Hello,

We build packing lines for food and animal feed, and our customers still stack their cartons and bags by hand. We want a four-axis column palletizer to sell with each line: a jointed horizontal arm that travels up and down a column and sets each load square on the pallet. We would take 150 a year. It sells in the middle of the market, so cost matters, but it has to last in two-shift work.

It must carry 80 kg, gripper included, at a reach of 2,400 mm, and place 400 loads an hour. The conveyor ends 1,200 mm from the robot's centre and pallets stand on both sides, so it works over 270°. The gripper's mounting face has to travel from 650 mm to 2,100 mm above the floor. With the arm stretched out, taking up the full load must not make it sag by more than 5 mm.

The gripper has an ISO 9409-1-125-6-M10 flange and needs compressed air and signals at the wrist. The supply is 380 V three-phase, with no more than 7.2 kW of drives. The control cabinet stands apart.

The robot is bolted to a concrete floor inside a fence, with anchors that can be reached from above. The roof beams are at 3.4 m, and the hall crane lifts one tonne.

The halls are full of cardboard and flour dust. If the power fails, the load must stay up, and the robot must still know where it is when the power returns. Our fitters must be able to change motors and worn drive parts with the robot standing in its place.

Regards

The designer's answer:

**What the load asks of each axis**

All joints except the lift turn about vertical axes, so gravity loads only the lift. The carriage with inner arm is estimated at 146 kg and the forearm at 46 kg. With 80 kg of payload the lift carries 272 kg, or 2.67 kN. Straight out, the tilting moment is about 3.8 kN·m at the base, of which the payload gives 80 × 9.81 × 2.4 = 1.9 kN·m. At the elbow it is about 1.2 kN·m.

At 400 loads an hour a cycle lasts 9 s. I allow 135° of slew each way, half the working sector.

**Turn the column, not a shoulder on the carriage**

The shoulder could ride on the carriage of a fixed column. That would put the slew motor and reducer, 54 kg, on the lift, and the column would stand in the way of a 270° sector. So the whole column slews, and the inner arm is rigid on the carriage.

The links are 1,320 and 1,080 mm. With the elbow bent to 130° the wrist comes in to 1,037 mm, inside the conveyor's 1,200 mm.

The elbow motor sits on its own axis. Moving its 9 kg to the column would save 9 × 1.32² = 16 kg·m² of about 1,100, which doesn't pay for a belt through the arm.

**A column and arm that don't sag**

The column is a 370 mm square S355 tube with a 6 mm wall. With the carriage at its top working height, the payload tips it by 0.105 mrad, or 0.25 mm at the wrist. A 200 mm tube of the same wall would be 6.6 times softer and has no room for rails 244 mm apart.

The inner arm is 200 × 120 × 6 tube and adds 1.15 mm. The forearm is 140 × 90 × 4 and adds 0.5 mm. The three tubes therefore give 1.9 mm of the 5 mm allowed; plates, bearings and joints have the rest.

Four long size 35 blocks stand in rows 280 mm apart. About 3.3 kN·m at the rails puts 3,300 / 0.28 / 2 = 5.9 kN on each. The rail pads reach almost to the tube's corners, so this load enters the side walls.

**Lift: rack, not screw**

I want 650 mm/s. A 32 mm screw with 20 mm lead would turn at 1,950 rpm, but with 2.2 m between bearings it whirls at about 1,060 rpm. A 40 mm screw with 40 mm lead would pass, at 975 rpm against about 1,060 × 40 / 32 = 1,325, but it is a 2.2 m shaft with two bearings to line up with the rails. A module 3 rack can't whirl, and it bolts on in two 1,060 mm lengths.

The pinion moves 200 mm a turn. The 3 kW motor at 3,000 rpm drives it through 15:1, which gives 667 mm/s. The axis is rated at 3.9 kN, with 7 kN peak, against the 2.67 kN it must hold. At the peak the teeth push with 7 / cos 21.1° = 7.5 kN across the pinion's shaft and 2.5 kN along it, and the gearbox bearings are rated for 10 and 5 kN.

The 18 N·m spring-applied brake holds 18 × 15 / 0.0318 = 8.5 kN, three times the load.

**Slew: a bearing for the moment, a reducer for the torque**

A four-point slewing ring, 616 mm across, carries the column. A 2.3 kW motor drives a hollow 100:1 cycloidal reducer through a 40:60 belt, and 2,000 rpm gives 80°/s. A motor on the axis would block the cables' way up, so it stands beside the drum.

If ring and reducer were joined rigidly, their bearings would fight. A 4 mm spoked S355 plate between them is stiff in torque and soft in tilt. Six M12 hold it by friction: 6 × 65 kN × 0.15 × 0.075 m = 4.4 kN·m against 2.45 kN·m peak.

The axis is rated at 1,100 N·m. Accelerating 1,100 kg·m² with 1,760 N·m takes 0.87 s. Four such ramps in 9 s average 1,760 × √(4 × 0.87 / 9) = 1,094 N·m (root mean square). There and back takes 2 × (135 / 80 + 0.87) = 5.1 s, which leaves 3.9 s for gripping and for lift moves that can't overlap.

**Stops that leave the working angle free**

Two 125 mm buffers standing in the stop pin's path would leave less than 240° of turn. Instead a 30 mm lever stands between the buffers, and the column's 50 mm pin meets it at 180° − asin(40 / 170) = 166.4° either way. The working range is ±165°.

The lift has 50 mm of overtravel at each end. Limit switches act 47 mm before the buffers. From full speed downward the drive is estimated to stop in 21 mm and the brake alone in 42 mm.

The elbow meets a polyurethane sleeve on a hardened pin at 133°.

**Elbow and wrist**

The elbow's 1.5 kW motor drives a 121:1 cycloidal reducer sunk into a 30 mm upper fork plate. The forearm's hub hangs on its output, and a ball bearing on a hollow C45 trunnion in the lower fork plate steadies it. While the slew accelerates at 1.6 rad/s², holding the payload alone takes 80 × 2.4 × 1.6 × 1.08 = 332 N·m of the 650 N·m rated. The rest is for the forearm's own mass and the elbow's moves.

The wrist has a 400 W motor lying in the forearm, a bevel gearbox and a flat 80:1 strain-wave gear; the axis is rated at 70 N·m. An 80 kg load 600 mm square has 4.8 kg·m², so it reaches 200°/s in about 0.25 s.

**Made for 150 a year**

At this volume casting patterns and press tools don't pay. Base, column and arms are plate cut by laser or plasma, sawn bar and sawn tube, mostly S235 with S355 for tubes and hub, welded and stress-relieved. Seats are machined after welding, so each carries stock or stands proud.

Most covers are cut from DC01 sheet, and bent or rolled where they need it. Motor plates and pulleys are 6061, milled or turned. The cable hatch is sintered from PA12 powder. Motors, reducers, bearings, rails, racks, bellows and cable chain are bought.

**Cables and dust**

The slew motor's leads have two sockets of their own, in the side of the belt box under it. The rest of the harness enters at two sockets of different sizes and an air fitting. It climbs through an acetal sleeve in the hollow reducer. Seven leads and the air hose leave the column about 1,850 mm above the floor and cross to the carriage in a chain of 27 links; the limit switches' leads stay on the column. The wrist's leads and air loop under the fork and up through the trunnion, where 725 mm of free lead takes the elbow's twist.

Bellows cover the rails and rack above and below the carriage. Wipers and shaft seals guard what is behind them.

**Assembly and service**

The base comes first. The slew reducer goes in from above, and the column is lowered on its lugs. Then follow carriage, inner arm, lift drive, forearm, elbow drive and wrist cartridge, and last chain, bellows, cap, slew motor and socket panel.

A 16 mm service pin locks the carriage to the column, every 180 mm, before the lift motor comes off. The socket panel slides out with two screws and lets an endless belt pass without opening a lead.

**Check against the brief**

- 80 kg at 2,400 mm: the lift's rating covers it, 2.67 of 3.9 kN. Not shown for the slew, with 1,094 of 1,100 N·m before friction, or for the elbow, whose own moves must be added to the 332 N·m. Bearing life at elbow and wrist to be worked out, then tested.
- 400 loads an hour: to be tested. At full reach the slew works at its thermal limit. Ramps of 1,500 N·m would bring it down to 1,012 N·m and cost 0.3 s.
- 270° of work: met, 330°.
- Conveyor at 1,200 mm: met, 1,037 mm.
- Gripper face from 650 to 2,100 mm: met, 575 to 2,375 mm.
- Sag under 5 mm: 1.9 mm in the tubes; what plates, bearings and joints add must be calculated before release, and the whole is to be tested.
- Height under 3.4 m: met, 3,050 mm.
- One-tonne crane: met for the mass, on estimate. The pieces add up to about 740 kg, which is the mass stated, and leave 260 kg of the tonne; to be weighed. Whether the hook has room over the column under the 3.4 m beams is to be checked on site: 350 mm are left before it is raised. If that is too little, a beam for lifting it by forklift has to be designed.
- 380 V, 7.2 kW: met, 2.3 + 3 + 1.5 + 0.4 = 7.2 kW, with nothing spare. The cabinet stands apart and isn't in the model.
- Gripper flange, air and signals: met, six M10 and a 10 mm pin hole on a 125 mm circle, an 8 mm hose and an 8-pin socket.
- Anchors from above: met, eight M16 outside the drum.
- Power failure: met by the lift brake, 8.5 kN against 2.67 kN, and multi-turn absolute encoders.
- Service in place: met for the motors, the belt and the lift, elbow and wrist drives. Missed for the slew reducer and slewing ring, which come out only with the column lifted off. Question to the buyer: may these two be changed that way, with the base left anchored? If not, drum and slew drive must be laid out anew so that the reducer comes out below, and the ring stays a miss.
- Dust and two shifts: to be tested. Guide life is estimated at 20,000 h, or five years of 250 days at 16 h; that of reducers, slewing ring and rack has yet to be estimated. Missed where the dust can explode, as flour can: the buyer must name the hall's zone, and the whole robot has to suit it (category 3D in zone 22), belt, brake and bellows as well as everything electrical, at a higher price.
- Middle price: not costed; quotes for 150 a year are needed first.

Weak spots that stay open: slew and elbow have no holding brake and rely on dynamic braking and buffers. As the arm can coast after a power cut, and a plain gate switch would let a fitter in while it swings, a lock for the fence's gate comes with the cabinet. A spring keeps it shut without power, and a handle inside always opens it. From outside it opens only when the drives are off and standstill monitors on the slew and elbow motors' leads both show rest; to be tested from full speed. If the arm coasts too long, both motors need brakes. A stop on the lift brake alone uses 42 of its 47 mm, on estimate. If it measures more, the lower switch must move up, into the 75 mm that the travel has to spare there. The elbow's stop pin is estimated at 430 MPa in a full-speed crash, which is why it is hardened: at 58 HRC it yields only above 1,000 MPa.

Open points, not yet in the model that follows:

- Dust zone and parts to suit: holds up release.
- Sag from plates, bearings and joints: holds up release until it is calculated.
- Changing slew reducer and ring: holds up release until the buyer agrees or the slew drive is laid out anew.

design.py (build123d, millimetres) builds the pieces and their assembly, and ends with product, the parts list, where each made piece names the folder of its shop programs. Its other words: bodies: what moves as one, the first standing still; joins: how the copies of a body hold; joints: a tree, each at 0 in the pose drawn; stops: copies that meet at the end of a range; loops: pins that close a linkage; couples: gears, screws, belts and cables; cables: drawn only; order: each copy with the way it comes from, and how far; show: about six seconds of the product at work; stands: false if it is held, hung or bolted down; mounted: what a wall, door or bench holds; slings: cloth or cord fast to two bodies; yearly: how many are made in a year; spec: the ratings, loads, sizes and flows of such a product; drives: what moves each axis; tools: tool points with their payload. Part 1 of 5:

FILE: design.py
"""RL-80-2400-LZ, a four-axis column palletizer: slew, rack lift, elbow and wrist. 80 kg at 2400 mm."""

import math
from types import SimpleNamespace as Sizes

from build123d import *


def circle_of(d, count, start=0):
    """Points of a bolt circle."""
    turns = [math.radians(start + 360 * k / count) for k in range(count)]
    return [(d / 2 * math.cos(a), d / 2 * math.sin(a)) for a in turns]


def corners(dx, dy, x=0, y=0):
    """Four points, dx by dy apart, about x, y."""
    return [(x + i * dx / 2, y + j * dy / 2) for i, j in ((1, 1), (-1, 1), (-1, -1), (1, -1))]


def row(pitch, count):
    """Even steps about 0."""
    return [(k - (count - 1) / 2) * pitch for k in range(count)]


# ---------------------------------------------------------------- axes
REACH, ELBOW_R = 2400, 1320
WRIST_R = REACH - ELBOW_R
ELBOW_POSE = 105
SLEW_SWING, ELBOW_SWING, WRIST_SWING = 165, 130, 180
LIFT_DOWN, LIFT_UP, OVERTRAVEL = 1090, 810, 50  # buffer to buffer; the working stroke of 1800 ends one overtravel short of each
PAYLOAD = 80

# ---------------------------------------------------------------- fits and screws
# Cap screws are class 12.9 and the others 10.9; all go in with medium thread locker, on faces that are masked from the paint.
PLAY, TIGHT, LEAD_IN = 0.04, 0.02, 0.8
SLIP = 0.12  # more play on large milled pilots, which only centre a bolted flange
PITCH = {4: 0.7, 5: 0.8, 6: 1.0, 8: 1.25, 10: 1.5, 12: 1.75, 16: 2.0, 20: 2.5}
CLEAR = {4: 4.5, 5: 5.5, 6: 6.6, 8: 9, 10: 11, 12: 13.5}
HEAD = {4: 7, 5: 8.5, 6: 10, 8: 13, 10: 16, 12: 18}
KEY = {4: 3, 5: 4, 6: 5, 8: 6, 10: 8, 12: 10}
COUNTERBORE = {6: 11, 8: 15, 10: 18, 12: 20}
WASHER = (10.5, 20, 2)  # ISO 7089 M10
SHAFT_KEY = {14: (5, 2.3), 22: (6, 2.8), 32: (10, 3.3), 35: (10, 3.3)}  # DIN 6885: width, depth in the hub
CABLE_BEND = 3.6  # diameters
TOOLING_D = 6.6  # holes for the studs that hold a plate or a weldment in its fixture
PORT_M, PORT_THREAD, NIPPLE_H = 6, 8, 9.5  # grease ports
ACCESS_D = 16  # plugged holes that take a hex key or a grease gun's coupler
WITNESS_D, WITNESS_DEEP = 3, 1.5  # marks that line up at an axis's zero, to master it when an encoder has lost its count

# ---------------------------------------------------------------- base
BASE_TURN = -20
DRUM_D, DRUM_T, DRUM_TOP = 645, 5, 266
FLOOR_T, FLOOR_LAND = 8, 6
FLOOR_OPENING, FLOOR_WINDOW, FLOOR_WINDOW_AT = Sizes(d=480, edge=100, r=20), (210, 225, 20), (-125, -460)  # under drum and belt box, where the shop's floor closes them
BELT_WAY, BELT_CENTRES, BELT_WINDOW = 252, 499.4, 36  # HTD 1400-8M-20
MOTOR_X, MOTOR_Y = circle_of(2 * BELT_CENTRES, 1, BELT_WAY)[0]
FOOT = Sizes(circle=694, w=56, hole=18, rim=22, r=10, pad_t=12, dowel=12)  # eight M16 anchors and two dowels, all reached from above
ANCHOR_WAYS, DOWEL_WAYS = [BELT_WAY + 180 + a for a in row(36, 8)], [BELT_WAY + 180 + a for a in row(144, 2)]
ANCHORS, FLOOR_DOWELS = ([circle_of(FOOT.circle, 1, a)[0] for a in ways] for ways in (ANCHOR_WAYS, DOWEL_WAYS))
RIB_WAYS, RIB_T, RIB_FOOT, RIB_HEAD, RIB_SNIPE = (34, 72, 146, 191, 259), 6, 64, 84, 12  # between the slewing ring's screws and the drum's openings
SERVICE = Sizes(way=230, window=48, cover=58, low=30, high=165, lap=15, t=2, screws=53)  # degrees from the belt, heights over the floor plate; at the back
DECK_Z, DECK_T, DECK_SEAT, DECK_GAP = 192, 20, 18, 0.1  # 1.5 d of thread for the slewing ring's M12, which strips at 128 kN against the screw's 103
DECK_WINDOW, DECK_TOOLING = Sizes(r=181, size=(150, 92), ways=(45, 105, 165, 225)), [circle_of(410, 1, a)[0] for a in (15, 75, 195, 255)]
SEAT_Z = DECK_Z + DECK_SEAT
RING_CIRCLE = 498
RING = Sizes(bore=472, race=544, d=616, h=56, step=10, sink=13, inner=circle_of(RING_CIRCLE, 16), outer=circle_of(590, 16))
RING_PORT = Sizes(way=78.75, z=243, sink=6)  # the slewing ring's nipple, which stands behind a plug in the drum at slew 0
WITNESS_WAY, WITNESS_GAP = 90, 6  # at the back, this far from the drum's and the flange's edges
BOX_LEFT, BOX_RIGHT, BOX_FRONT, BOX_T, BOX_R, BOX_GAP = -275, 25, -610, 2, 4, 0.5  # the belt box under the motor is a cover that unscrews
BOX_PATH = [(BOX_LEFT, -177), (BOX_LEFT, BOX_FRONT), (BOX_RIGHT, BOX_FRONT)]
BOX_BACK, SOCKET_PLATE_T = -323, 6
POST_W, POST_SCREWS_Z, POSTS_Y, POST_X = 20, (16, 56), (-225, -585), -110  # two posts on the left and one in front carry the shelf
SHELF_Z, SHELF_T, SHELF_BACK, SHELF_HOLE = 80, 12, BOX_PATH[0][1], 140
BOX_H = SHELF_Z - FLOOR_T
SLEW_SOCKET, SLEW_ENCODER_SOCKET = Sizes(y=-450, m=20, pitch=1.5, d=23, h=24), Sizes(y=-505, m=16, pitch=1.5, d=17, h=20)  # the slew motor's own, in the belt box's far side
# The column's harness ends on a panel that slides into the back of the drum. With its two screws out, the endless belt passes over it, and no lead is opened.
PANEL = Sizes(way=BELT_WAY + 180, out=319, w=124, h=110, t=5, foot_t=6, inner=135, notch=23, gap=1, screws=[(-45, -357), (45, -357)])
SOCKET = Sizes(at=(-13, 28), flange=(93, 43), cut=(66, 35), screws=(83, 32))  # power: size 10B bulkhead housing
SIGNAL_SOCKET = Sizes(at=(0, 83), flange=(113, 43), cut=(86, 35), screws=(103, 32))  # size 16B, which the power plug does not fit
SOCKET_FOOT, SOCKET_HIGH, SOCKET_DEEP = 5, 28, 22
AIR_INLET = (48, SOCKET.at[1])
BULKHEAD_M, BULKHEAD_DEEP = 14, 16  # M14 x 1
GLANDS, GLAND_M, GLAND_PITCH = [(8, -568), (8, -592)], 16, 1.5
MOTOR_PLATE_T, MOTOR_PLATE_R, MOTOR_PLATE_BORE = 35, 16, 125
EAR_T, EAR_X, EAR_R = 12, 139, 11
EAR_OUTLINE = [(156, -10), (156, 112), (-10, 163)]
EAR_SCREWS, BELT_SLACK, BELT_TAKE_UP = [(-95, 144), (-30, 144), (EAR_X, 90), (EAR_X, 40)], 13, 5  # the slack lets the belt pass the pulley's flange
EAR_SLOTS, EAR_SLOT_L = [(x, y + (BELT_TAKE_UP - BELT_SLACK) / 2) for x, y in EAR_SCREWS], BELT_SLACK + BELT_TAKE_UP + CLEAR[10]
BELT_JACK_GAP, BELT_JACK_THREAD = 10, 22
# The slew's stop is a lever that stands between two buffers; the column's pin meets it at 166.4 degrees either way. Rated load, reach and speed carry 1080 J, the drive train's share included:
# the lever swings 18 degrees, a buffer is crushed 27 mm with 72 kN, and the pin takes 35 kN. The buffer's full 1850 J come before the lever meets the deck at 24 degrees.
SLEW_STOP = Sizes(way=315, r=179, w=100, neck=76, t=30, low=15, taper=(164, 190), top=256, pivot_z=32, pin=16, pin_l=140, play=0.1, buffer_z=114, preload=0.5)
STOP_SLOT = Sizes(inner=127, length=196, d=464, r=4)  # in the deck
STOP_CHEEK_W, STOP_CHEEK_T, STOP_LUG, STOP_LUG_GAP = 140, 20, (12, 140, 40), 0.5
STOP_PIN = Sizes(r=170, d=50, length=39, flange=108, flange_t=12, spigot=25, spigot_h=15, screws=circle_of(78, 4, 45))  # 85 MPa at its root
SLEW_BUFFER, LIFT_BUFFER = Sizes(d=125, h=125, m=16, stud=20), Sizes(d=50, h=80, m=10, stud=12)

# ---------------------------------------------------------------- servos: flange face at z = 0, shaft toward -z
SLEW_SERVO = Sizes(frame=240, length=245, flange=14, pilot=230, pitch=187, m=12, shaft=35, out=73, cap=145, cap_h=40, brake=0, power=35, power_z=172, encoder=26)
LIFT_SERVO = Sizes(frame=110, length=207, flange=14, pilot=95, pitch=92, m=8, shaft=22, out=55, cap=88, cap_h=70, brake=40, power=23, power_z=175, encoder=17)
ELBOW_SERVO = Sizes(frame=160, length=97, flange=8, pilot=110, pitch=130, m=10, shaft=22, out=58, cap=110, cap_h=27, brake=0, power=23, power_z=56, encoder=17)
WRIST_SERVO = Sizes(frame=60, length=85, flange=7, pilot=50, pitch=49.5, m=5, shaft=14, out=30, cap=54, cap_h=25, brake=0, power=15, power_z=55, encoder=12)
PILOT_H = 4
SLEW_RATING_PLATES, LIFT_CAP_STEP = [(209, 55, 22), (106, 45, 45)], (5, 14)  # height, width and length; the step's width and length
SLEW_BOSS = Sizes(at=(-36, -100), d=30, h=24, neck=20, neck_h=6)  # the capped boss on the slew motor's end bell
CLAMP_HUB = Sizes(d=48, h=16, m=6, screw=20, offset=16, seat=6, slit=1.5)  # slit collars that grip the motor shafts
WRIST_CLAMP_HUB = Sizes(d=34, h=12, m=4, screw=12, offset=11, seat=4, slit=1)
SLEW_POWER_PLUG, SLEW_ENCODER_PLUG = Sizes(d=35, stem=42, angle=45, tail=85), Sizes(d=26, stem=42, angle=45, tail=80)
LIFT_POWER_PLUG, ELBOW_POWER_PLUG = Sizes(d=23, stem=30, angle=45, tail=45), Sizes(d=23, stem=36, angle=90, tail=50)
ENCODER_PLUG = Sizes(d=17, stem=55, angle=45, tail=36)
WRIST_PLUG, WRIST_ENCODER_PLUG = Sizes(d=15, stem=16, angle=90, tail=18), Sizes(d=12, stem=14, angle=90, tail=18)  # of two sizes, so that they can't be crossed

# ---------------------------------------------------------------- cycloidal reducers: output face at z = 0, input toward +z
SLEW_GEAR = Sizes(ratio=100, d=200, length=101, flange_d=250, flange_z=(10, 26), m=10, screws=circle_of(226, 12), carrier=160, outputs=circle_of(132, 8),
                  bearing=14, disc=17, shaft=84, bore=66, cam=88, throw=0.6, pin=3.2, posts=circle_of(138, 8, 22.5), post=16, second=45)
ELBOW_GEAR = Sizes(ratio=121, d=190, length=67, flange_d=224, flange_z=(47, 59), m=8, screws=circle_of(206, 16), carrier=150, outputs=circle_of(110, 8),
                   bearing=12, disc=12, shaft=36, bore=22, cam=40, throw=0.5, pin=2.8, posts=circle_of(112, 8, 22.5), post=20, second=180)
SEAL_LIP, SEAL_GRIP, SEAL_TIGHT = 2, 0.7, 0.3  # a shaft seal's wall, how far its lip is spread, and its oversize in the bore
GEAR_WALL, GEAR_NOSE, GEAR_SEAL, GEAR_ROLLER, GEAR_THREAD = 8, 4, 6, 5, 20
SLEW_OUT_Z = SEAT_Z + SLEW_GEAR.flange_z[1]
SLEW_IN_Z = SLEW_OUT_Z - SLEW_GEAR.length

# ---------------------------------------------------------------- slew drive
SPIGOT_H = 3
INPUT = Sizes(flange_d=120, flange_t=8, spigot=76, shoulder=95, end_z=62, screws=circle_of(106, 6), pulley_screws=circle_of(75.5, 6, 30))
INPUT_BEARING, INPUT_BEARING_Z = (85, 120, 18), 82  # 6917-2RS, tight on the shaft and free to slide in the housing
INPUT_SEAL, BORE_SEAL, HOUSING_O_RING = (INPUT.shoulder, 120, 12), (SLEW_GEAR.shaft, 100, 8), 155  # with the output seal, these close the reducer's grease room
HOUSING = Sizes(flange_d=196, flange_t=12, spigot=150, d=142, room=126, lip=112, lip_t=4, below=2, float=1, screws=circle_of(174, 6), fill=90, drain=150)
SLEW_VENT = Sizes(way=105, z=18, slope=16)  # in the reducer's flange, over a window of the deck
BELT_PITCH, BELT_W, BELT_T, BELT_Z, PITCH_LINE = 8, 20, 2.2, 55, 0.686  # HTD 8M
SMALL_TEETH, LARGE_TEETH, GROOVE_W, GROOVE_H = 40, 60, 5.4, 3.6
SMALL_R, LARGE_R = (round(n * BELT_PITCH / math.tau - PITCH_LINE, 2) for n in (SMALL_TEETH, LARGE_TEETH))
PULLEY_W, PULLEY_RIM, PULLEY_RIM_T, SMALL_HUB, LARGE_HUB, LARGE_RECESS = 24, 5, 3, 60, 100, 92
PULLEY_Z = BELT_Z - (PULLEY_W - BELT_W) / 2
SMALL_FLANGE_D, SMALL_STEP = 106, PULLEY_RIM_T - 0.2  # the lower flange is loose, and is clamped on a step by the end washer
END_WASHER = (13.5, 70, 5)
COUPLING_D, COUPLING_WAY = 150, 22.5
COUPLING = circle_of(COUPLING_D, 8, COUPLING_WAY)
DRIVE_HUB = Sizes(d=180, t=SEAT_Z + RING.h - SLEW_OUT_Z, pilot=100, spigot=110, h=52, sink=11, screws=COUPLING[1:4] + COUPLING[5:], dowel=16, dowels=COUPLING[::4])
DRIVE_PLATE = Sizes(t=4, play=1, windows=6, inner=224, outer=522, spoke=54, r=20)  # stiff in torque and soft in tilt: 4 minutes of arc put about 30 N m on the reducer's bearings
DOWEL_SLOT = (DRIVE_HUB.dowel + 2, DRIVE_HUB.dowel + PLAY)  # length and width; the first dowel places the drive plate and the second only clocks it
DRIVE_PLATE_TOOLING = circle_of(COUPLING_D, 2) + circle_of(COUPLING_D, 2, 2 * COUPLING_WAY)  # each side of the dowels, where the hub backs the plate
SLEEVE = Sizes(d=62, bore=54, collar=92, collar_t=8, seat=20, bottom=48, screws=circle_of(78, 3))

# ---------------------------------------------------------------- column
FLANGE_D, FLANGE_T = 640, 25
FLANGE_PILOT, FLANGE_SKIM, FLANGE_RELIEF = RING.d + 0.5, 2, 3  # a lip round the drive plate, the seat on its rim, and room for its spokes to flex
FLANGE_Z = SEAT_Z + RING.h + DRIVE_PLATE.t - FLANGE_SKIM
FLANGE_OPENING = Sizes(w=330, r=40, corner=112)  # inside the column; the corner that is left carries the stop pin
FLANGE_ACCESS = [circle_of(RING_CIRCLE, 1, a)[0] for a in (15, 75)]  # slewing brings one of the two over each of the slewing ring's inner screws, to check it
COLUMN_W, COLUMN_T, TUBE_R = 370, 6, 12
COLUMN_Z, COLUMN_TOP = FLANGE_Z + FLANGE_T, 2820
FACE = COLUMN_W / 2
CABLE_HOLE, GROMMET_LIP = 50, 2
GROMMET = (44, CABLE_HOLE, 58)  # bore, groove and lip diameters
EXITS = [(-105, 1812), (-105, 1877)]  # y, z in the column's far side
HAND_HOLE = Sizes(d=120, z=400, cover=160, t=1.5, screws=corners(130, 130))  # in the column's back, to lead the harness from the sleeve up the column
LOCK = Sizes(x=62, z=84, d=16.5, wall_d=17, steps=range(-6, 4), pitch=180)  # a 16 mm service pin locks the carriage to the column before the lift motor comes off
LUG_L, LUG_W, LUG_T, LUG_HOLE, LUG_Z = 150, 80, 12, 50, 2636
LUG_TIE_T = 8
TOP_T, TOP_WINDOW, TOP_WINDOW_Y, TOP_TONGUE, TOP_PLAY = 12, (320, 240, 30), 40, (168, 270, 10), 0.2  # the tongue reaches into the bellows and carries the upper buffers
CAP_W, CAP_H, CAP_BACK, CAP_FRONT, CAP_T, CAP_R = 398, 230, 188, -299, 1.5, 22
CAP_PATH = [(CAP_W / 2, 0), (CAP_W / 2, CAP_H), (-CAP_W / 2, CAP_H), (-CAP_W / 2, 0)]
CAP_SCREWS_Y, CAP_REST = (130, -130), (20, 340)  # two strips inside the hood rest on the top plate
GUIDE = Sizes(a=42, b=12, t=1.5, r=1.5, length=2470, z=1580, at=30, screws=row(470, 6))
BELLOWS_W, BELLOWS_BACK, BELLOWS_FRONT, BELLOWS_BAND, BELLOWS_FRAME = 390, 188, 294, 22, 7
PLEAT_DEPTH, PLEAT_SKIN = 14.5, 1.5  # a pleat opens to 37 and shuts to 2.7, so the buffers have 30 mm to work in before a bellows is shut
LOWER_PLEATS, UPPER_PLEATS = (14, 70, 43), (25, 108, 32)  # slack pleats, the height of their stack, open pleats
BELLOWS_Z, BELLOWS_SCREWS_X = 340, (-150, 0, 150)
BELLOWS_LINE = BELLOWS_FRONT - 9
BELLOWS_TOP, HANGER_OUT, HANGER_T = COLUMN_TOP + 118, 180, 3  # the upper bellows hangs from inside the cap, and folds up into it
HANGER = Sizes(a=BELLOWS_FRONT - HANGER_OUT, b=BELLOWS_TOP + HANGER_T - COLUMN_TOP - TOP_T, t=HANGER_T, r=3, length=320)
TRAY = Sizes(a=BELLOWS_FRONT - FACE, b=33, t=3, r=3, length=384, at=22, screws=row(120, 3))

# ---------------------------------------------------------------- lift guides and rack
RAIL = Sizes(w=34, h=29, length=2360, z=1635, x=122, sink=12, screws=row(80, 30))  # size 35 profile rail
# The pads reach out to the tube's corners, so the blocks' load goes into the side walls: 36 MPa beside the weld at rated lift and slew together.
# The column is stress-relieved and pressed straight to 1 mm before they are milled; their stock would clean up with a bow of 4.
RAIL_PAD = Sizes(w=70, bar=20, t=16, seat=10, shoulder=5)
BLOCK = Sizes(w=70, length=138, h=48, under=7.5, rows=280, screws=corners(50, 72), wiper=16, port_z=38)
MODULE, PINION_TEETH, PRESSURE, TOOTH_PITCH, BACKLASH = 3, 20, 20, 10, 0.15  # pitch along the rack; the helix is 19.5 degrees
HELIX = math.acos(MODULE * math.pi / TOOTH_PITCH)
FLANK = math.atan(math.tan(math.radians(PRESSURE)) / math.cos(HELIX))
PINION_R, PINION_W = PINION_TEETH * TOOTH_PITCH / math.tau, 31
RACK = Sizes(w=29, back=26, length=1060, z=568, line=17, sink=9, screws=row(125, 9), dowels=row(875, 2))
RACK_PAD = Sizes(w=30, bar=25, t=20, seat=14, shoulder=9)
BUFFER_BLOCK, BUFFER_X, BUFFER_OUT = Sizes(w=40, h=90, toe=25, slope=45), 58, 61
SWITCH_X, SWITCH, SWITCH_SCREWS, SWITCH_SINK = 60, (26, 40, 12), [(-8, -10), (8, -10)], 4
# From full speed downward with the rated load, the drive stops the carriage in 21 mm, and the brake alone in 42. Should both fail, two buffers take the 145 J in 20 mm.
SWITCH_LEAD = OVERTRAVEL - 3  # the dog reaches a switch this far before the carriage meets the buffers, and covers it from there on; slots set it
SWITCH_PLATE, SWITCH_SLOTS, SWITCH_SLOT_L = (40, 100, 5), [(0, -36), (0, 36)], 16
SWITCH_GLAND_X, SWITCH_GLAND_BEYOND = 52, 140
DOG, DOG_SCREWS, DOG_SINK = (20, 80, 38), [(0, -15), (0, 15)], 6.5  # passes 3 over the switches
FELT = Sizes(w=25, below=12 * TOOTH_PITCH, axle=12, head=18, play=0.2)  # a felt pinion that rolls in the rack under the drive pinion, and is fed through its axle
LUBRICATOR = Sizes(w=26, t=12, foot=(48, 24), z=-170, screws=[(-17, 0), (17, 0)])  # its arm unscrews from the front, with the lower bellows let down

# ---------------------------------------------------------------- carriage
CARRIAGE_W, CARRIAGE_H, CARRIAGE_T, CARRIAGE_Z = 384, 300, 19, 1780
CARRIAGE_LOW, CARRIAGE_HIGH = CARRIAGE_Z - CARRIAGE_H / 2, CARRIAGE_Z + CARRIAGE_H / 2
CARRIAGE_BACK = FACE + RAIL_PAD.seat + BLOCK.h
CARRIAGE_FACE = CARRIAGE_BACK + CARRIAGE_T
CARRIAGE_TOOLING, BLOCK_SINK = corners(80, 250, 20), 9
CARRIAGE_WINDOW, CARRIAGE_WINDOW_Z = (150, 75, 20), -67  # behind the arm's root
CARRIAGE_EAR, CARRIAGE_TAB, CARRIAGE_REACH = 74, 58, 188  # ears for the guide blocks and a tab for the lubricator reach into the bellows
BLOCK_SCREWS = [(x + u, z + v) for x, z in corners(2 * RAIL.x, BLOCK.rows) for u, v in BLOCK.screws]
COVER_W, COVER_T, COVER_SCREWS = 102, 2, row(125, 3)
UPPER_BRACKET = Sizes(a=BELLOWS_FRONT - CARRIAGE_FACE, b=44, t=2, r=2, length=380, at=30, screws=row(336, 2))
LOWER_BRACKET = Sizes(a=BELLOWS_FRONT - CARRIAGE_FACE, b=23, t=2, r=2, length=380, at=15, screws=row(348, 2), tab=29, relief=10)
ROOT_W, ROOT_T, ROOT_LOW, ROOT_HIGH, ROOT_NOTCH = 380, 13.5, -149, 104, (32, 23)  # heights from the carriage's middle
ROOT_FACE = CARRIAGE_FACE + ROOT_T
ROOT_SCREWS = [(side * x, z) for side in (-1, 1) for x, z in ((170, 77), (170, 39), (170, -68), (170, -108), (120, -68), (120, -108))]
ROOT_ROW = [(x, 6) for x in row(92, 3)]  # screws along the doubler's seam hold the plate flat where the arm pulls on it
ROOT_DOWELS = [(-150, 8), (150, 8)]
LIFT_X, LIFT_UPPER = -45, 48
PINION_HOLE, PINION_HOLE_AT = 90, (LIFT_X - 3, LIFT_UPPER)  # with room to draw the pinion out of mesh
LIFT_Z = CARRIAGE_Z + LIFT_UPPER
RACK_X = LIFT_X + PINION_R
MESH_PLATE, MESH_SCREWS, MESH_SLOT_L = (180, 112, 13.5), corners(140, 84), 17
MESH_SEAT = Sizes(left=-143, right=49, low=-9, deep=1.5, r=20)  # milled in the welded arm, parallel to its back; the mesh plate's lower corners clear the cutter's
JACK, JACK_HOLE_Z, JACK_X = (15, 30, 15), EAR_T / 2, 62
LIFT_GEAR = Sizes(ratio=15, frame=90, length=94, flange=10, nose=80, nose_l=56, room=71, shaft=32, collar=40, spigot=50, hub=40, screws=circle_of(100, 4, 45), rear=circle_of(68, 4))
GEARBOX_FACE = ROOT_FACE - MESH_SEAT.deep + MESH_PLATE[2]
PINION_MID = FACE + RACK_PAD.seat + RACK.w / 2
PINION_WASHER = (9, 44, 3)
LIFT_ADAPTER = Sizes(length=78, nose=104, cone=22, corner=148, room=84, floor=12, clamp_z=50)

# ---------------------------------------------------------------- cable chain
CHAIN = Sizes(pitch=57, h=70, w=100, cheek=5, nose=26, bar=(20, 8), pin=22, bend=20, back=3, on=21, x=255, y=-482, z=1750, fixed=8, moving=10)
CHAIN_END_SCREWS = corners(25, 50)
CHAIN_ANCHOR = Sizes(a=120, b=66, t=6, r=6, length=68, screws=corners(20, 40, 44))
CHAIN_BRACKET = Sizes(a=115, b=184, t=6, r=6, low=1640, high=1824, step=(24, 1768), screws=(1692, 1745, 1790), thread=13)

# ---------------------------------------------------------------- harness
LEADS = {name: Sizes(d=d, u=u, row=tier, lane=lane) for name, d, u, tier, lane in (  # diameter, place and row in the base, lane in the chain
    ("lift power", 12, -3, 0, 33), ("elbow power", 10, -14.5, 0, 11), ("air", 8, 15, 0, -9), ("wrist power", 7, 7, 0, -18.5),
    ("lift encoder", 7, 15.5, 1, 21.5), ("elbow encoder", 7, 8, 1, 0.5), ("wrist encoder", 6, 1, 1, -27), ("gripper", 6, -5.5, 1, -35),
    ("lower switch", 4, -11, 1, None), ("upper switch", 4, -15.5, 1, None), ("earth", 5, -22.5, 0, None))}
BASE_CLAMP = Sizes(size=(96, 20, 35), y=-150, rows=(12, 25), spread=1.4, screws=[(-41, 0), (41, 0)])  # on the socket panel's foot
CHAIN_CLAMP = Sizes(t=16, h=58, at=29, grip=0.6)
FORK_CLAMP = Sizes(size=(56, 10, 30), y=185, sink=5, screws=[(-23, 0), (23, 0)])  # between these two clamps 725 mm of lead take the elbow's twist
FORE_CLAMP = Sizes(size=(40, 20, 53), y=-450, thread=12, screws=[(-14, 0), (14, 0)])
WRIST_LEADS = {"air": (13, 5, -5, -5, -3), "wrist power": (4, 5, 5, 5, -3), "wrist encoder": (-4, -5, 5, 5, 7), "gripper": (-12, -5, -5, -5, 7)}  # lane under the fork; x, y in the trunnion; x, z in the forearm
FORK_GROMMET_T, HUB_GROMMET, TRUNNION_BUSH = 2, (36, 44, 50), Sizes(bore=48, flange=62, length=15)
EARTH_LUG = Sizes(d=12, t=2, barrel=6, length=18)  # 6 mm2
PANEL_EARTH, BASE_EARTH, COLUMN_EARTH = (-52, -200), (-345, 0), (-20, EXITS[0][1])

# ---------------------------------------------------------------- inner arm and elbow
ARM_W, ARM_H, ARM_T, ARM_Z, ARM_END = 200, 120, 6, 1696, 1008
ARM_LOW, ARM_HIGH = ARM_Z - ARM_H / 2, ARM_Z + ARM_H / 2
ARM_ENTRY = (52, -525)
DOUBLER_W, DOUBLER_L, DOUBLER_TIP, DOUBLER_T, DOUBLER_LAND = 310, 150, 180, 6, 15
HATCH, HATCH_AT, HATCH_T, HATCH_R, HATCH_SCREWS = (110, 145, 24), (22, -808), 3, 10, [(0, -58), (0, 58)]
FORK_D, FORK_START, FORK_BLEND, UPPER_T, LOWER_T, FORK_SKIM = 270, 885, 500, 30, 15, 1
FORK_SLOT_Y, UPPER_SLOT, LOWER_SLOT = 260, (84, 30), (84, 44)
# The forearm meets a sleeve on a hardened pin through both forks at 133 degrees either way. The 209 J of rated load and speed crush it 11 mm with 37 kN:
# 430 MPa at most in the pin, and 170 in the forearm, whose walls a rib backs there.
ELBOW_STOP = Sizes(y=144, d=70, h=100, grip=0.5, pin=25, pin_l=160)
ELBOW_STOP_SEAT = ELBOW_STOP.pin - TIGHT  # P7 for the pin's m6
STRIKER = Sizes(y=106, t=15, play=0.2, window=(70, 56, 10))
ELBOW_WITNESS_X, FORK_TOOLING = 109, [(-60, 150), (60, 150), (-60, 390), (60, 390)]
WEB_T, WEB_R, WEB_ANGLE = 6, 32, 35
WEB_PATH = [(-ARM_W / 2, 0), (0, -ARM_W / 2 / math.tan(math.radians(WEB_ANGLE))), (ARM_W / 2, 0)]
ELBOW_SEAT_Z = ARM_HIGH + UPPER_T - FORK_SKIM
ELBOW_OUT_Z = ELBOW_SEAT_Z - ELBOW_GEAR.flange_z[0]
ELBOW_FLANGE_Z = ELBOW_OUT_Z + ELBOW_GEAR.flange_z[1]
ELBOW_FLANGE = Sizes(d=228, rim=25, t=35, crown=204, neck=154, h=51, recess=9, spigot=90, bore=54, seat=21, screws=circle_of(130, 4), ports=[(88, 0), (0, 88)])
ELBOW_SEAL, O_RING_CORD = (CLAMP_HUB.d, 62, 8), 2.5  # shaft seal and O-ring
ELBOW_PLATE_T, ELBOW_PLATE_CORNER, ELBOW_PLATE_SINK, ELBOW_CLAMP_Z = 27, 14, 9, 13
BREATHER = Sizes(d=18, h=16, z=6, thread=5)  # on the motor plate's corner; it airs the room between motor and seal
ELBOW_MOTOR_Z = ELBOW_FLANGE_Z + ELBOW_FLANGE.h + ELBOW_PLATE_T
TRUNNION = Sizes(flange_d=200, flange_t=6, pilot=142, shoulder=102, bore=56, mouth=3, groove=86.5, above=10, screws=circle_of(178, 10))
HUB_BEARING, CIRCLIP_T = (90, 140, 24), 3  # 6018-2RS, tight on the trunnion and free to slide 2.5 either way in the hub, and DIN 471-90

# ---------------------------------------------------------------- forearm and wrist
HUB = Sizes(d=210, bore=190, seat=194, gap=3, disc_t=20, disc_bore=50, ring_t=29, tooling=circle_of(172, 4, 22.5))
HUB_LOW, HUB_HIGH = ARM_LOW + HUB.gap, ARM_HIGH - HUB.gap
HUB_DISC_Z = ELBOW_OUT_Z + SPIGOT_H - HUB.disc_t
HUB_BEARING_Z = HUB_LOW + (HUB.ring_t - HUB_BEARING[2]) / 2
FORE_W, FORE_H, FORE_T, FORE_R, FORE_Z = 140, 90, 4, 8, 1692
TIP_W, TIP_BACK, TIP_FRONT, TIP_TOP, CHEEK_T, ROOF_T, WALL_T, WALL_LOW = 172, 85, 80, FORE_Z + FORE_H / 2, 15, 5, 8, 1641
WALL_WINDOW, WALL_WINDOW_Z = (126, 78), 1693
WRIST_PLATE = Sizes(w=176, t=28, z=1627, recess=154, recess_h=13, r=4, sink=2, master=6)
TIP_Z = WRIST_PLATE.z + WRIST_PLATE.t
CHEEK_X, CHEEK_H = (TIP_W - CHEEK_T) / 2, TIP_TOP - ROOF_T - TIP_Z
WRIST_SCREWS, WRIST_DOWELS = corners(2 * CHEEK_X, 130), [(-CHEEK_X, 40), (CHEEK_X, -40)]
TIP_COVER_T, TIP_COVER_SCREWS, OUTLET_X, AIR_OUT_Z, SIGNAL_OUT_Z = 3, (40, 70), -52, 40, 66  # heights over the wrist plate
WRIST_GEAR = Sizes(ratio=80, d=113, flange_d=138, length=27, flange_z=17, output=80, bore=30, recess=90, screws=circle_of(125, 8, 22.5), outputs=circle_of(60, 8))  # size 32
WRIST_OUT_Z = TIP_Z - WRIST_GEAR.flange_z
WRIST_ADAPTER_T, WRIST_SPIGOT_H = 6, 2
BEVEL = Sizes(cube=58, flange=(82, 5), pilot=40, neck=44, reach=83, pad=10, shaft=14, collar=20, screws=corners(70, 40))
GENERATOR_Z, GENERATOR_WASHER = (14, 24), (5.5, 20, 2)  # the wave generator's faces over the output
BEVEL_Z = WRIST_OUT_Z + WRIST_GEAR.length + WRIST_ADAPTER_T
TOOL = Sizes(d=160, rim=8, waist=150, t=23, recess=80, recess_h=8, bore=20, pin=10, screws=circle_of(125, 6, 30), pins=circle_of(125, 1))  # ISO 9409-1-125-6-M10, 6 below the screw heads round it
TOOL_CAP_T = 4  # the cap that keeps the wrist's grease in


# ================================================================ features
UP, DOWN = (Align.CENTER, Align.CENTER, Align.MIN), (Align.CENTER, Align.CENTER, Align.MAX)
FLIP = Rot(180, 0, 0)


def top(z):
    """A face that looks up, at height z."""
    return Plane.XY.offset(z)


def facing(origin, normal, x_dir):
    return Plane(origin=origin, x_dir=x_dir, z_dir=normal)


def section(points):
    """Half a section, (radius, z), to revolve about Z."""
    with BuildSketch(Plane.XZ) as half:
        Polygon(*points, align=None)
    return half.sketch


def ring_section(bore, d, z0, z1):
    return section([(bore / 2, z0), (d / 2, z0), (d / 2, z1), (bore / 2, z1)])


def chamfered(points, size=LEAD_IN):
    """An outline in which each corner marked with a third value is broken."""
    out = []
    for before, here, after in zip([points[-1], *points], points, [*points[1:], points[0]]):
        p = Vector(here[:2])
        ends = [p + (Vector(q[:2]) - p).normalized() * size * here[2] for q in (before, after)] if len(here) > 2 else [p]
        out += [(round(e.X, 4), round(e.Y, 4)) for e in ends]
    return out


def bent(path, t, r):
    """The section of a bent sheet, whose outside follows path and turns left."""
    with BuildSketch() as sheet:
        with BuildLine():
            FilletPolyline(*path, radius=r + t)
            offset(amount=t, side=Side.LEFT)
        make_face()
    return sheet.sketch


def angle_path(s):
    """An angle: leg a along X, leg b along Y."""
    return [(0, s.b), (0, 0), (s.a, 0)]


LEG_A, LEG_B = facing((0, 0, 0), (0, -1, 0), (1, 0, 0)), facing((0, 0, 0), (-1, 0, 0), (0, 0, 1))  # points are (x, z) and (z, y)


def holes(plane, points, d, depth):
    """Holes into the face that plane lies on; at a screw's own diameter they are tapped through."""
    with Locations(plane), Locations(*points):
        Cylinder(d / 2, depth, align=DOWN, mode=Mode.SUBTRACT)


def tapped(plane, points, m, depth):
    """Blind threads, drilled three pitches deeper."""
    holes(plane, points, m, depth)
    holes(plane, points, tap_drill(m), depth + 3 * PITCH[m])


def port(plane, at, depth):
    """A thread for a grease nipple or a plug, drilled on to depth."""
    holes(plane, [at], PORT_M, PORT_THREAD)
    holes(plane, [at], tap_drill(PORT_M), depth)


def tap_drill(m):
    return round(m - PITCH[m] + 0.01, 1)


def counterbored(plane, points, m, sink, depth):
    holes(plane, points, CLEAR[m], depth)
    holes(plane, points, COUNTERBORE[m], sink)


def countersunk(plane, points, m, depth):
    holes(plane, points, CLEAR[m], depth)
    with Locations(plane), Locations(*points):
        Cone(m / 2, 1.12 * m, 0.62 * m, align=DOWN, mode=Mode.SUBTRACT)


def seat(plane, d, depth, at=(0, 0)):
    """A round seat with its lead-in."""
    holes(plane, [at], d, depth)
    with Locations(plane), Locations(at):
        Cone(d / 2, d / 2 + LEAD_IN, LEAD_IN, align=DOWN, mode=Mode.SUBTRACT)


def key_bar(shaft, z0, z1, play=0.0, mode=Mode.ADD, count=1):
    """A DIN 6885 key on +X, or with Mode.SUBTRACT its keyway."""
    w, depth = SHAFT_KEY[shaft]
    with PolarLocations(0, count), Locations((0, 0, z0)):
        Box(shaft / 2 + depth - (0 if mode == Mode.SUBTRACT else 0.3), w - play, z1 - z0, align=(Align.MIN, Align.CENTER, Align.MIN), mode=mode)


def radial(angle, r, z=0):
    """A round face at an angle about Z; points on it are (0, height over z)."""
    x, y = circle_of(2, 1, angle)[0]
    return facing((x * r, y * r, z), (x, y, 0), (-y, x, 0))


def clamp_seat(s, end, turn):
    """Where the head of a clamping hub's screw bears."""
    return Plane(Rot(0, 0, turn) * facing((-s.offset, s.seat, end - s.h / 2), (0, 1, 0), (1, 0, 0)).location)


def clamp_hub(s, shaft, end, deep, turn=0):
    """A keyed bore in a shaft's end, with a slit collar that one screw draws shut."""
    revolve(ring_section(0, s.d, end - s.h, end), Axis.Z)
    holes(top(end), [(0, 0)], shaft, deep)
    key_bar(shaft, end - deep, end, mode=Mode.SUBTRACT)
    with Locations(Pos(0, 0, end) * Rot(0, 0, turn)):
        Box(s.d, s.slit, s.h, align=(Align.MAX, Align.CENTER, Align.MAX), mode=Mode.SUBTRACT)
        with Locations((0, 0, -s.h)):
            Box(s.d, s.d + 2, s.slit, align=(Align.MAX, Align.CENTER, Align.MAX), mode=Mode.SUBTRACT)
    screw = clamp_seat(s, end, turn)
    holes(screw.offset(s.d), [(0, 0)], HEAD[s.m] + 1, s.d)
    holes(screw, [(0, 0)], CLEAR[s.m], s.seat)
    holes(screw, [(0, 0)], s.m, s.d)


def make_ring(bore, d, h):
    """A plain ring on z = 0: washers, seals, roller sets."""
    with BuildPart() as ring:
        revolve(ring_section(bore, d, 0, h), Axis.Z)
    return ring.part


# ================================================================ base
FOOT_OUT = FOOT.circle / 2 + FOOT.rim
PANEL_TURN = Rot(0, 0, PANEL.way + 90)  # -Y points out of the drum
PANEL_THREADS = [tuple((PANEL_TURN * Pos(at)).position)[:2] for at in PANEL.screws]


def foot_outline(w=FOOT.w):
    """On +X, from the slew axis outward."""
    with BuildSketch() as foot:
        RectangleRounded(FOOT_OUT, w, FOOT.r, align=(Align.MIN, Align.CENTER))
    return foot.sketch


def cut_off(outline, way, at, r):
    """An outline without what lies beyond a straight line, square to way and at from the origin; the two new corners are rounded."""
    line = Rot(0, 0, way) * Pos(at, 0)
    with BuildSketch() as rest:
        add(outline)
        with Locations(line):
            Rectangle(DRUM_D, DRUM_D, align=(Align.MIN, Align.CENTER), mode=Mode.SUBTRACT)
        fillet(vertices().filter_by(lambda v: abs((line.inverse() * Pos(v.X, v.Y)).position.X) < 0.01), r)
    return rest.sketch


def make_floor_plate():
    """Lies under the drum and the belt box; its feet stand out beyond the drum."""
    feet = [Rot(0, 0, a) * foot_outline() for a in ANCHOR_WAYS + DOWEL_WAYS] + [Rot(0, 0, PANEL.way) * foot_outline(PANEL.w)]
    opening = cut_off(Circle(FLOOR_OPENING.d / 2), SLEW_STOP.way - BASE_TURN, FLOOR_OPENING.edge, FLOOR_OPENING.r)
    with BuildPart() as plate:
        with BuildSketch():
            Circle(DRUM_D / 2 + FLOOR_LAND)
            with Locations(((BOX_LEFT + BOX_RIGHT) / 2, (BOX_FRONT - FLOOR_LAND) / 2)):
                RectangleRounded(BOX_RIGHT - BOX_LEFT + 2 * FLOOR_LAND, FLOOR_LAND - BOX_FRONT, BOX_R + BOX_T + FLOOR_LAND)
            add(feet)
            add(opening, mode=Mode.SUBTRACT)
            with Locations(FLOOR_WINDOW_AT):
                RectangleRounded(*FLOOR_WINDOW, mode=Mode.SUBTRACT)
        extrude(amount=FLOOR_T)
        for points, d in ((ANCHORS, FOOT.hole), (FLOOR_DOWELS, FOOT.dowel), (PANEL_THREADS, 6)):
            holes(top(FLOOR_T), points, d, FLOOR_T)
    return plate.part


def make_anchor_pad():
    """Welded on a foot and to the drum, so that the anchor's pull goes straight into the drum."""
    outline = foot_outline()
    with BuildPart() as pad:
        with BuildSketch():
            add(outline)
            Circle(DRUM_D / 2 + 0.1, mode=Mode.SUBTRACT)
        extrude(amount=FOOT.pad_t)
        holes(top(FOOT.pad_t), [(FOOT.circle / 2, 0)], FOOT.hole, FOOT.pad_t)
    return pad.part


def sector(middle, angle, z):
    with BuildSketch(top(z)) as wedge:
        Polygon((0, 0), *[circle_of(2 * DRUM_D, 1, middle + a)[0] for a in row(angle, 2)], align=None)
    return wedge.sketch


SERVICE_ROWS = [(0, SERVICE.low), (0, SERVICE.high)]
DRUM_THREADS = [radial(SERVICE.way + a, DRUM_D / 2) for a in row(SERVICE.screws, 2)]
SERVICE_HOLES = [radial(SERVICE.cover / 2 + a, DRUM_D / 2 + SERVICE.t) for a in row(SERVICE.screws, 2)]
DRUM_ACCESS = radial(RING_PORT.way - BASE_TURN - BELT_WAY, DRUM_D / 2, RING_PORT.z - FLOOR_T)
DRUM_WITNESS = radial(WITNESS_WAY - BASE_TURN - BELT_WAY, DRUM_D / 2, DRUM_TOP - WITNESS_GAP - FLOOR_T)
PANEL_NOTCH_H = PANEL.foot_t + PANEL.h + PANEL.gap


def make_drum():
    """Rolled from plate; the belt passes through the notch on +X, and the socket panel stands in the one opposite. The window opens on the large pulley and the reducer's grease ports."""
    with BuildPart() as drum:
        revolve(ring_section(DRUM_D - 2 * DRUM_T, DRUM_D, 0, DRUM_TOP - FLOOR_T), Axis.Z)
        extrude(sector(0, BELT_WINDOW, 0), BOX_H, mode=Mode.SUBTRACT)
        extrude(sector(PANEL.way - BELT_WAY, PANEL.notch, 0), PANEL_NOTCH_H, mode=Mode.SUBTRACT)
        extrude(sector(SERVICE.way, SERVICE.window, SERVICE.low), SERVICE.high - SERVICE.low, mode=Mode.SUBTRACT)
        for wall in DRUM_THREADS:
            holes(wall, SERVICE_ROWS, 5, DRUM_T + 1)
        holes(DRUM_ACCESS, [(0, 0)], ACCESS_D, DRUM_T + 1)
        holes(DRUM_WITNESS, [(0, 0)], WITNESS_D, WITNESS_DEEP)
    return drum.part


def make_service_cover():
    s = SERVICE
    with BuildPart() as cover:
        revolve(ring_section(DRUM_D, DRUM_D + 2 * s.t, s.low - s.lap, s.high + s.lap), Axis.Z, s.cover)
        for wall in SERVICE_HOLES:
            holes(wall, SERVICE_ROWS, CLEAR[5], s.t + 1)
    return cover.part


def make_base_rib():
    """X runs inward from the drum's wall."""
    h = DECK_Z - FLOOR_T
    with BuildPart() as rib:
        with BuildSketch():
            Polygon(*chamfered([(0, 0, 1), (RIB_FOOT, 0), (RIB_HEAD, h), (0, h, 1)], RIB_SNIPE), align=None)
        extrude(amount=RIB_T)
    return rib.part


def stop_slot():
    """On +X."""
    s = STOP_SLOT
    with BuildSketch() as slot:
        Circle(s.d / 2)
        with Locations((s.inner, 0)):
            Rectangle(s.d, s.length, align=(Align.MIN, Align.CENTER), mode=Mode.INTERSECT)
        fillet(vertices().filter_by(lambda v: abs(v.Y) > 1), s.r)
    return slot.sketch


def make_deck():
    """Carries the slewing ring on a pilot; the reducer is clocked true to the ring within its bore's play, then bolted."""
    slot = Rot(0, 0, SLEW_STOP.way) * stop_slot()
    with BuildPart() as deck:
        with BuildSketch():
            Circle(DRUM_D / 2 - DRUM_T - DECK_GAP)
            add(slot, mode=Mode.SUBTRACT)
            with Locations(*[Rot(0, 0, a) * Pos(DECK_WINDOW.r, 0) for a in DECK_WINDOW.ways]):
                SlotOverall(*DECK_WINDOW.size, rotation=90, mode=Mode.SUBTRACT)
        extrude(amount=DECK_T)
        holes(top(DECK_T), DECK_TOOLING, TOOLING_D, DECK_T)
        revolve(ring_section(RING.bore - 2 * PLAY, RING.race + 1, DECK_SEAT, DECK_T), Axis.Z, mode=Mode.SUBTRACT)
        holes(top(DECK_T), [(0, 0)], SLEW_GEAR.flange_d + 2, DECK_T - DECK_SEAT)
        seat(top(DECK_SEAT), SLEW_GEAR.d + SLIP, DECK_SEAT)
        holes(top(DECK_SEAT), RING.inner, 12, DECK_SEAT)
        holes(top(DECK_SEAT), SLEW_GEAR.screws, SLEW_GEAR.m, DECK_SEAT)
    return deck.part


BOX_SIDE = facing((BOX_RIGHT, 0, BOX_H / 2), (1, 0, 0), (0, 1, 0))
BOX_FACES = [facing((BOX_LEFT, y, 0), (-1, 0, 0), (0, -1, 0)) for y in POSTS_Y] + [facing((POST_X, BOX_FRONT, 0), (0, -1, 0), (1, 0, 0))]  # outside each post
POST_SCREWS = [(0, z) for z in POST_SCREWS_Z]

def make_belt_box():
    """Comes off with six screws, and lays the motor pulley bare on two sides."""
    with BuildPart() as box:
        extrude(Pos(0, 0, BOX_GAP) * bent(BOX_PATH, BOX_T, BOX_R), BOX_H - 2 * BOX_GAP, dir=(0, 0, 1))
        for wall in BOX_FACES:
            holes(wall, POST_SCREWS, CLEAR[5], BOX_T)
    return box.part


def make_shelf_post():
    """Y is up; the belt box lies on z = 0."""
    with BuildPart() as post:
        Box(POST_W, BOX_H, POST_W, align=(Align.CENTER, Align.MIN, Align.MAX))
        tapped(top(0), POST_SCREWS, 5, 11)
    return post.part


SOCKET_PLATE_BACK = facing((0, 0, -SOCKET_PLATE_T), (0, 0, -1), (1, 0, 0))


def make_socket_plate():
    """Closes the belt box's far side; its outside is z = 0."""
    with BuildPart() as plate:
        with BuildSketch(), Locations((BOX_BACK, 0)):
            Rectangle(BOX_BACK - BOX_FRONT - BOX_T, BOX_H, align=(Align.MAX, Align.CENTER))
        extrude(amount=-SOCKET_PLATE_T)
        for s in (SLEW_SOCKET, SLEW_ENCODER_SOCKET):
            holes(top(0), [(s.y, 0)], s.m, SOCKET_PLATE_T)
        holes(top(0), [BASE_EARTH], 6, SOCKET_PLATE_T)
    return plate.part


SOCKET_SCREWS = [p for s in (SOCKET, SIGNAL_SOCKET) for p in corners(*s.screws, *s.at)]
CLAMP_THREADS = [(x, BASE_CLAMP.y + y) for x, y in BASE_CLAMP.screws]


def make_socket_panel():
    """Y is up from its foot; its outside is z = 0."""
    with BuildPart() as panel:
        with BuildSketch():
            Rectangle(PANEL.w, PANEL.h, align=(Align.CENTER, Align.MIN))
            for s in (SOCKET, SIGNAL_SOCKET):
                with Locations(s.at):
                    RectangleRounded(*s.cut, 2, mode=Mode.SUBTRACT)
        extrude(amount=-PANEL.t)
        holes(top(0), SOCKET_SCREWS, 4, PANEL.t)
        holes(top(0), [AIR_INLET], BULKHEAD_M, PANEL.t)
    return panel.part


def make_panel_foot():
    """Runs along -Y from the slew axis: the harness's clamp stands on its inner end, and its outer end is screwed down outside the drum."""
    face = top(PANEL.foot_t)
    with BuildPart() as foot:
        with BuildSketch(), Locations((0, -PANEL.inner)):
            RectangleRounded(PANEL.w, FOOT_OUT - PANEL.inner, FOOT.r, align=(Align.CENTER, Align.MAX))
        extrude(amount=PANEL.foot_t)
        for points, d in ((PANEL.screws, CLEAR[6]), (CLAMP_THREADS, 5), ([PANEL_EARTH], 6)):
            holes(face, points, d, PANEL.foot_t)
    return foot.part


SHELF_SCREWS = [(MOTOR_X + x, MOTOR_Y + y) for x, y in EAR_SCREWS]


def make_motor_shelf():
    with BuildPart() as shelf:
        with BuildSketch():
            with Locations(((BOX_LEFT + BOX_RIGHT) / 2, (BOX_FRONT + SHELF_BACK) / 2)):
                Rectangle(BOX_RIGHT - BOX_LEFT, SHELF_BACK - BOX_FRONT)
            fillet(vertices().group_by(Axis.Y)[0].sort_by(Axis.X)[0], BOX_R + BOX_T)
            Circle(DRUM_D / 2 + 0.1, mode=Mode.SUBTRACT)
        extrude(amount=SHELF_T)
        holes(top(SHELF_T), [(MOTOR_X, MOTOR_Y)], SHELF_HOLE, SHELF_T)
        holes(top(SHELF_T), SHELF_SCREWS, 10, SHELF_T)
        holes(top(SHELF_T), GLANDS, GLAND_M, SHELF_T)
    return shelf.part


STOP_PIVOT = facing((SLEW_STOP.w / 2, SLEW_STOP.pivot_z, 0), (1, 0, 0), (0, 1, 0))
STOP_CHEEK_Y = SLEW_STOP.t / 2 + SLEW_BUFFER.h - SLEW_STOP.preload
STOP_CHEEK_FACE = facing((0, 0, SLEW_STOP.buffer_z), (0, -1, 0), (1, 0, 0))
STOP_LUG_FACE = facing((STOP_LUG[0] / 2, 0, SLEW_STOP.pivot_z), (1, 0, 0), (0, 1, 0))


def make_slew_stop():
    """The lever; Y is up. It swings about X on a pin at its foot, and its neck stands up through the deck."""
    s, inner = SLEW_STOP, -SLEW_STOP.w / 2
    with BuildPart() as lever:
        with BuildSketch():
            Polygon((inner, s.low), (inner + s.w, s.low), (inner + s.w, s.taper[0]), (inner + s.neck, s.taper[1]), (inner + s.neck, s.top), (inner, s.top), align=None)
        extrude(amount=s.t / 2, both=True)
        holes(STOP_PIVOT, [(0, 0)], s.pin + s.play, s.w)
    return lever.part


def make_stop_cheek():
    """Welded between floor plate and deck; a buffer screws into it."""
    with BuildPart() as cheek:
        with Locations((0, 0, FLOOR_T)):
            Box(STOP_CHEEK_W, STOP_CHEEK_T, DECK_Z - FLOOR_T, align=(Align.CENTER, Align.MIN, Align.MIN))
        holes(STOP_CHEEK_FACE, [(0, 0)], SLEW_BUFFER.m, STOP_CHEEK_T)
    return cheek.part


def make_stop_lug():
    """The two are welded on with the lever shimmed between them on a mandrel; their length spreads the pivot's load over the floor plate."""
    with BuildPart() as lug:
        with Locations((0, 0, FLOOR_T)):
            Box(*STOP_LUG, align=UP)
        holes(STOP_LUG_FACE, [(0, 0)], SLEW_STOP.pin, STOP_LUG[0])
    return lug.part


def motor_plate_foot():
    """The plate's outline with its ears, at the back and on the far side."""
    half, front_y, back_y = SLEW_SERVO.frame / 2, EAR_OUTLINE[0][1], EAR_OUTLINE[-1][1]
    with BuildSketch() as foot:
        Polygon((-half, -half), (half, -half), (half, front_y), *EAR_OUTLINE, (-half, back_y), align=None)
        fillet(vertices().group_by(Axis.Y)[0], MOTOR_PLATE_R)
        fillet(vertices().filter_by(lambda v: v.Y > front_y - 1), EAR_R)
    return foot.sketch


EAR_FRONT = facing((EAR_X, EAR_OUTLINE[0][1], EAR_T / 2), (0, -1, 0), (1, 0, 0))


def make_slew_motor_plate():
    """Slides on the shelf in four slots; a jack screw draws it forward to tension the belt."""
    s = SLEW_SERVO
    with BuildPart() as plate:
        extrude(motor_plate_foot(), EAR_T)
        with BuildSketch():
            RectangleRounded(s.frame, s.frame, MOTOR_PLATE_R)
        extrude(amount=MOTOR_PLATE_T)
        with BuildSketch(), Locations(*EAR_SLOTS):
            SlotOverall(EAR_SLOT_L, CLEAR[10], rotation=90)
        extrude(amount=EAR_T, mode=Mode.SUBTRACT)
        tapped(EAR_FRONT, [(0, 0)], 6, BELT_JACK_THREAD)
        seat(top(MOTOR_PLATE_T), s.pilot + SLIP, PILOT_H + 1)
        holes(top(MOTOR_PLATE_T), [(0, 0)], MOTOR_PLATE_BORE, MOTOR_PLATE_T)
        holes(top(MOTOR_PLATE_T), corners(s.pitch, s.pitch), s.m, MOTOR_PLATE_T)
    return plate.part


# ================================================================ slew drive
def belt_grooves(radius, teeth):
    """HTD 8M grooves round a pulley."""
    with BuildSketch() as grooves:
        with PolarLocations(radius, teeth):
            SlotOverall(2 * GROOVE_H, GROOVE_W)
    return grooves.sketch


SLEW_MOTOR_Z = SHELF_Z + SHELF_T + MOTOR_PLATE_T
SMALL_H = SLEW_MOTOR_Z - PILOT_H - 1 - PULLEY_Z
MOTOR_PULLEY = chamfered([(SLEW_SERVO.shaft / 2, -SMALL_STEP, 1), (SMALL_HUB / 2 - 0.15, -SMALL_STEP, 0.5), (SMALL_HUB / 2 - 0.15, 0), (SMALL_R, 0), (SMALL_R, PULLEY_W), (SMALL_FLANGE_D / 2, PULLEY_W),
                          (SMALL_FLANGE_D / 2, PULLEY_W + PULLEY_RIM_T), (SMALL_HUB / 2, PULLEY_W + PULLEY_RIM_T), (SMALL_HUB / 2, SMALL_H, 1), (SLEW_SERVO.shaft / 2, SMALL_H, 1)])


def make_motor_pulley():
    with BuildPart() as pulley:
        revolve(section(MOTOR_PULLEY), Axis.Z)
        extrude(belt_grooves(SMALL_R, SMALL_TEETH), PULLEY_W, mode=Mode.SUBTRACT)
        key_bar(SLEW_SERVO.shaft, -SMALL_STEP, SMALL_H, mode=Mode.SUBTRACT)
    return pulley.part


def make_pulley_flange():
    """The motor pulley's lower flange, on which the belt's weight rests."""
    with BuildPart() as flange:
        revolve(ring_section(SMALL_HUB, SMALL_FLANGE_D, 0, PULLEY_RIM_T), Axis.Z)
    return flange.part


LARGE_H, LARGE_WEB = INPUT_BEARING_Z - 0.2 - PULLEY_Z, (3, INPUT.end_z - PULLEY_Z)
REDUCER_PULLEY = chamfered([(LARGE_RECESS / 2, -PULLEY_RIM_T, 1), (LARGE_R + PULLEY_RIM, -PULLEY_RIM_T), (LARGE_R + PULLEY_RIM, 0), (LARGE_R, 0), (LARGE_R, PULLEY_W, 1), (LARGE_HUB / 2, PULLEY_W),
                            (LARGE_HUB / 2, LARGE_H, 3), (INPUT_BEARING[0] / 2, LARGE_H, 1), (INPUT_BEARING[0] / 2, LARGE_WEB[1]), (SLEW_GEAR.bore / 2, LARGE_WEB[1]), (SLEW_GEAR.bore / 2, LARGE_WEB[0]), (LARGE_RECESS / 2, LARGE_WEB[0])])


def make_reducer_pulley():
    with BuildPart() as pulley:
        revolve(section(REDUCER_PULLEY), Axis.Z)
        extrude(belt_grooves(LARGE_R, LARGE_TEETH), PULLEY_W, mode=Mode.SUBTRACT)
        holes(top(LARGE_WEB[1]), INPUT.pulley_screws, CLEAR[5], LARGE_WEB[1] - LARGE_WEB[0])
    return pulley.part


INPUT_H, INPUT_SEAT = SLEW_IN_Z - INPUT.end_z, INPUT_BEARING_Z - INPUT.end_z
INPUT_SHAFT = chamfered([(SLEW_GEAR.bore / 2, 0, 0.5), ((INPUT_BEARING[0] - PLAY - SLIP) / 2, 0, 1), ((INPUT_BEARING[0] - PLAY - SLIP) / 2, INPUT_SEAT - 1), ((INPUT_BEARING[0] + TIGHT) / 2, INPUT_SEAT),
                         ((INPUT_BEARING[0] + TIGHT) / 2, INPUT_SEAT + INPUT_BEARING[2]), (INPUT.shoulder / 2, INPUT_SEAT + INPUT_BEARING[2], 2.5), (INPUT.shoulder / 2, INPUT_H - INPUT.flange_t),
                         (INPUT.flange_d / 2, INPUT_H - INPUT.flange_t), (INPUT.flange_d / 2, INPUT_H), ((INPUT.spigot - PLAY) / 2, INPUT_H), ((INPUT.spigot - PLAY) / 2, INPUT_H + SPIGOT_H, 1), (SLEW_GEAR.bore / 2, INPUT_H + SPIGOT_H, 0.5)])
UNDERSIDE = facing((0, 0, 0), (0, 0, -1), (1, 0, 0))


def make_input_shaft():
    """The seal runs on its ground shoulder; its flange and screws go on with liquid gasket."""
    with BuildPart() as shaft:
        revolve(section(INPUT_SHAFT), Axis.Z)
        holes(top(INPUT_H), INPUT.screws, CLEAR[6], INPUT.flange_t)
        tapped(UNDERSIDE, INPUT.pulley_screws, 5, 12)
    return shaft.part


HOUSING_Z = INPUT_BEARING_Z - HOUSING.below
HOUSING_H, HOUSING_LIP = SLEW_IN_Z - HOUSING_Z, HOUSING.below + INPUT_BEARING[2] + HOUSING.float
INPUT_SEAL_Z = HOUSING_LIP + HOUSING.lip_t
BEARING_HOUSING = chamfered([((INPUT_BEARING[1] + TIGHT) / 2, 0, 1), (HOUSING.d / 2, 0, 1), (HOUSING.d / 2, HOUSING_H - HOUSING.flange_t), (HOUSING.flange_d / 2, HOUSING_H - HOUSING.flange_t, 1), (HOUSING.flange_d / 2, HOUSING_H),
                             ((HOUSING.spigot - PLAY) / 2, HOUSING_H), ((HOUSING.spigot - PLAY) / 2, HOUSING_H + SPIGOT_H, 1), (HOUSING.room / 2, HOUSING_H + SPIGOT_H, 1), (HOUSING.room / 2, INPUT_SEAL_Z + INPUT_SEAL[2] + 1),
                             (INPUT_SEAL[1] / 2, INPUT_SEAL_Z + INPUT_SEAL[2] + 1, 1), (INPUT_SEAL[1] / 2, INPUT_SEAL_Z), (HOUSING.lip / 2, INPUT_SEAL_Z), (HOUSING.lip / 2, HOUSING_LIP), ((INPUT_BEARING[1] + TIGHT) / 2, HOUSING_LIP)])
HOUSING_PORTS = [radial(a, HOUSING.flange_d / 2, HOUSING_H - HOUSING.flange_t / 2) for a in (HOUSING.fill, HOUSING.drain)]
HOUSING_PORT_L = (HOUSING.flange_d - HOUSING.room) / 2 + 1


def make_bearing_housing():
    """Closes the reducer's grease room from below, with a seal over the bearing, a nipple and a drain."""
    with BuildPart() as housing:
        revolve(section(BEARING_HOUSING), Axis.Z)
        holes(top(HOUSING_H), HOUSING.screws, CLEAR[8], HOUSING.flange_t)
        for rim in HOUSING_PORTS:
            port(rim, (0, 0), HOUSING_PORT_L)
    return housing.part
